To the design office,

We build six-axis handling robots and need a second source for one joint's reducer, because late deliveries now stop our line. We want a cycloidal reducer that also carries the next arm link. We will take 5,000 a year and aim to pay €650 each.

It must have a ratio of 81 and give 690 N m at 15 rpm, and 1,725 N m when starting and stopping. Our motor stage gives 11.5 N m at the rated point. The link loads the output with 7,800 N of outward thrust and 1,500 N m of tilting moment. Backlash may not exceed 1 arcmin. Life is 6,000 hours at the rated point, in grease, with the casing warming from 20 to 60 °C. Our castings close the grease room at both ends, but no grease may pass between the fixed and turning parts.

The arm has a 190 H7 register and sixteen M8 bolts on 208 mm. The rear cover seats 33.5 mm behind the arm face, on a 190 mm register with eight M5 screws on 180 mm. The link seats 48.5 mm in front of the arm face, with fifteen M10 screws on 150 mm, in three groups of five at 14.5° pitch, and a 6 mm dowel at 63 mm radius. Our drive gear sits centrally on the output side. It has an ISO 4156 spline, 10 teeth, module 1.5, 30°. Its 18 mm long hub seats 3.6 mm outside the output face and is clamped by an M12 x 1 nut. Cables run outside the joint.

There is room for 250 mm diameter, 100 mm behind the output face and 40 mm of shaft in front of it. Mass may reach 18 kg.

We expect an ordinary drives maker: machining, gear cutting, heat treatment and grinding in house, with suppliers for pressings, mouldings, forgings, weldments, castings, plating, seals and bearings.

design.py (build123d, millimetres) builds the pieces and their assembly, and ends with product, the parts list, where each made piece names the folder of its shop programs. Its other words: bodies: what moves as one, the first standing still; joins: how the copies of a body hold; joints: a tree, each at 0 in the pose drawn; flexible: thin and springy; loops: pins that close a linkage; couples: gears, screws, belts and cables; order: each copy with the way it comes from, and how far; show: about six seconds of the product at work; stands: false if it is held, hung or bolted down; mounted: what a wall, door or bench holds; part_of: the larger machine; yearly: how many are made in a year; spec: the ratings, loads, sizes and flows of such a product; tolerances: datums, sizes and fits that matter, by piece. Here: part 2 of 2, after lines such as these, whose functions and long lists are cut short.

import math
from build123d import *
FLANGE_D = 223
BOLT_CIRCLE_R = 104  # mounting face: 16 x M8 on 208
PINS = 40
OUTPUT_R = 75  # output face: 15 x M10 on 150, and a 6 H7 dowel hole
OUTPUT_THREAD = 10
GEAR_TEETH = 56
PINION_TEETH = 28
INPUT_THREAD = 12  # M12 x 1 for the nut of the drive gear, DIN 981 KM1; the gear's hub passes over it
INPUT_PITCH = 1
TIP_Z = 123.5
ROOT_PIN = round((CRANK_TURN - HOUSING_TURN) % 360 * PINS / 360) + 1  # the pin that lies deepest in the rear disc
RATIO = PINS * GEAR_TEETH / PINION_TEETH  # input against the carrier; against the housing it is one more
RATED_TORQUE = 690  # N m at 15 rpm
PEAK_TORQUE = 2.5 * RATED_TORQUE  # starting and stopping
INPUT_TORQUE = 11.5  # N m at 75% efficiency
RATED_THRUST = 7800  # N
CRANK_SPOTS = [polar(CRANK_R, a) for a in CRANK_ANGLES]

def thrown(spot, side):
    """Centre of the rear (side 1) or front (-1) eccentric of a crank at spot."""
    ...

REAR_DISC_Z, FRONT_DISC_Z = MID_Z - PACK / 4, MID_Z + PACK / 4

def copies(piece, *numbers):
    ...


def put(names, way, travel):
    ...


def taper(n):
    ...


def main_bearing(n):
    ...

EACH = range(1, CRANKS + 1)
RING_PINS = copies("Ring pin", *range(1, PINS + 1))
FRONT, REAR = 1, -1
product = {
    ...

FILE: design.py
    "loops": [{"between": [disc, f"crank {n}"], "at": [*thrown(CRANK_SPOTS[n - 1], side), z], "axis": [0, 0, 1]}
              for disc, side, z in (("rear disc", 1, REAR_DISC_Z), ("front disc", -1, FRONT_DISC_Z)) for n in (2, 3)],
    "couples": [
        *[{"follows": f"crank {n}", "drive": "input", "ratio": -PINION_TEETH / GEAR_TEETH, "between": [f"Spur gear-{n}", "Input shaft-1"]} for n in EACH],
        {"follows": "output", "drive": "crank 1", "ratio": -1 / PINS, "between": ["Cycloid disc-1", f"Ring pin-{ROOT_PIN}"]},
    ],
    "order": [
        {"put": ["Carrier-1"]},
        put(copies("Bore circlip", 5, 6, 7, 8), FRONT, 30),
        *[put(taper(n), REAR, 50) for n in (5, 6, 7, 8)],
        {"group": "input shaft", "steps": [{"put": ["Input shaft-1"]}, put(["Collar-1"], FRONT, 45)]},
        put(["@input shaft"], FRONT, 90),
        put(["Shaft circlip-2"], REAR, 50),
        put(["Shaft circlip-1"], REAR, 20),
        put(main_bearing(2), REAR, 65),
        put(["Housing-1"], REAR, 75),
        put(RING_PINS, REAR, 50),
        *[step for n in EACH for step in (
            {"group": f"crankshaft {n}", "steps": [{"put": [f"Crankshaft-{n}"]}, put([f"Roller cage-{n + 3}"], FRONT, 50), put([f"Thrust washer-{n + 3}"], FRONT, 35)]},
            put([f"@crankshaft {n}"], REAR, 85))],
        put(["Cycloid disc-2"], REAR, 50),
        put(copies("Roller cage", *EACH), REAR, 35),
        put(["Cycloid disc-1"], REAR, 35),
        put(copies("Thrust washer", *EACH), REAR, 20),
        put(main_bearing(1), REAR, 20),
        {"group": "end plate", "steps": [{"put": ["End plate-1"]}, put(["Preload spacer-1"], FRONT, 20)]},
        put(["@end plate"], REAR, 25),
        put(copies("Dowel", *EACH), REAR, 40),
        put(copies("Screw", *range(1, 7)), REAR, 40),
        *[put(taper(n), REAR, 25) for n in (1, 2, 3, 4)],
        put(copies("Shim", 1, 2, 3, 4), REAR, 10),
        put(copies("Bore circlip", 1, 2, 3, 4), REAR, 10),
        put(copies("Gear circlip", *EACH), FRONT, 25),
        put(copies("Spur gear", *EACH), FRONT, 25),  # timing marks all one way; each crank rests on an anvil under its rear end
        put(copies("Gear circlip", 4, 5, 6), FRONT, 15),
        put(["Lip seal-1"], FRONT, 30),
    ],
    "show": [{"move": {"input": 10 * RATIO}, "seconds": 2, "steady": True}, {"move": {"input": 180 * RATIO}, "seconds": 2.5}, {"move": {"input": 90 * RATIO}, "seconds": 1.5}],
    "spec": {
        "size": [FLANGE_D, FLANGE_D, TIP_Z],
        "grams": 15000,
        "loads": [{"joint": "output", "newton_metres": PEAK_TORQUE}, {"on": "Carrier-1", "newtons": RATED_THRUST, "way": [0, 0, 1]}],
        "work": [{"drive": "input", "by": "motor", "out": "output", "travel": 360 / RATIO, "newtons": 1000 * RATED_TORQUE, "rated": 1000 * INPUT_TORQUE}],
        "mates": [["Carrier-1", f"PCD {2 * OUTPUT_R}"], ["Carrier-1", f"M{OUTPUT_THREAD}"], ["Housing-1", f"PCD {2 * BOLT_CIRCLE_R}"], ["Input shaft-1", f"M{INPUT_THREAD}x{INPUT_PITCH}"]],
    },
}
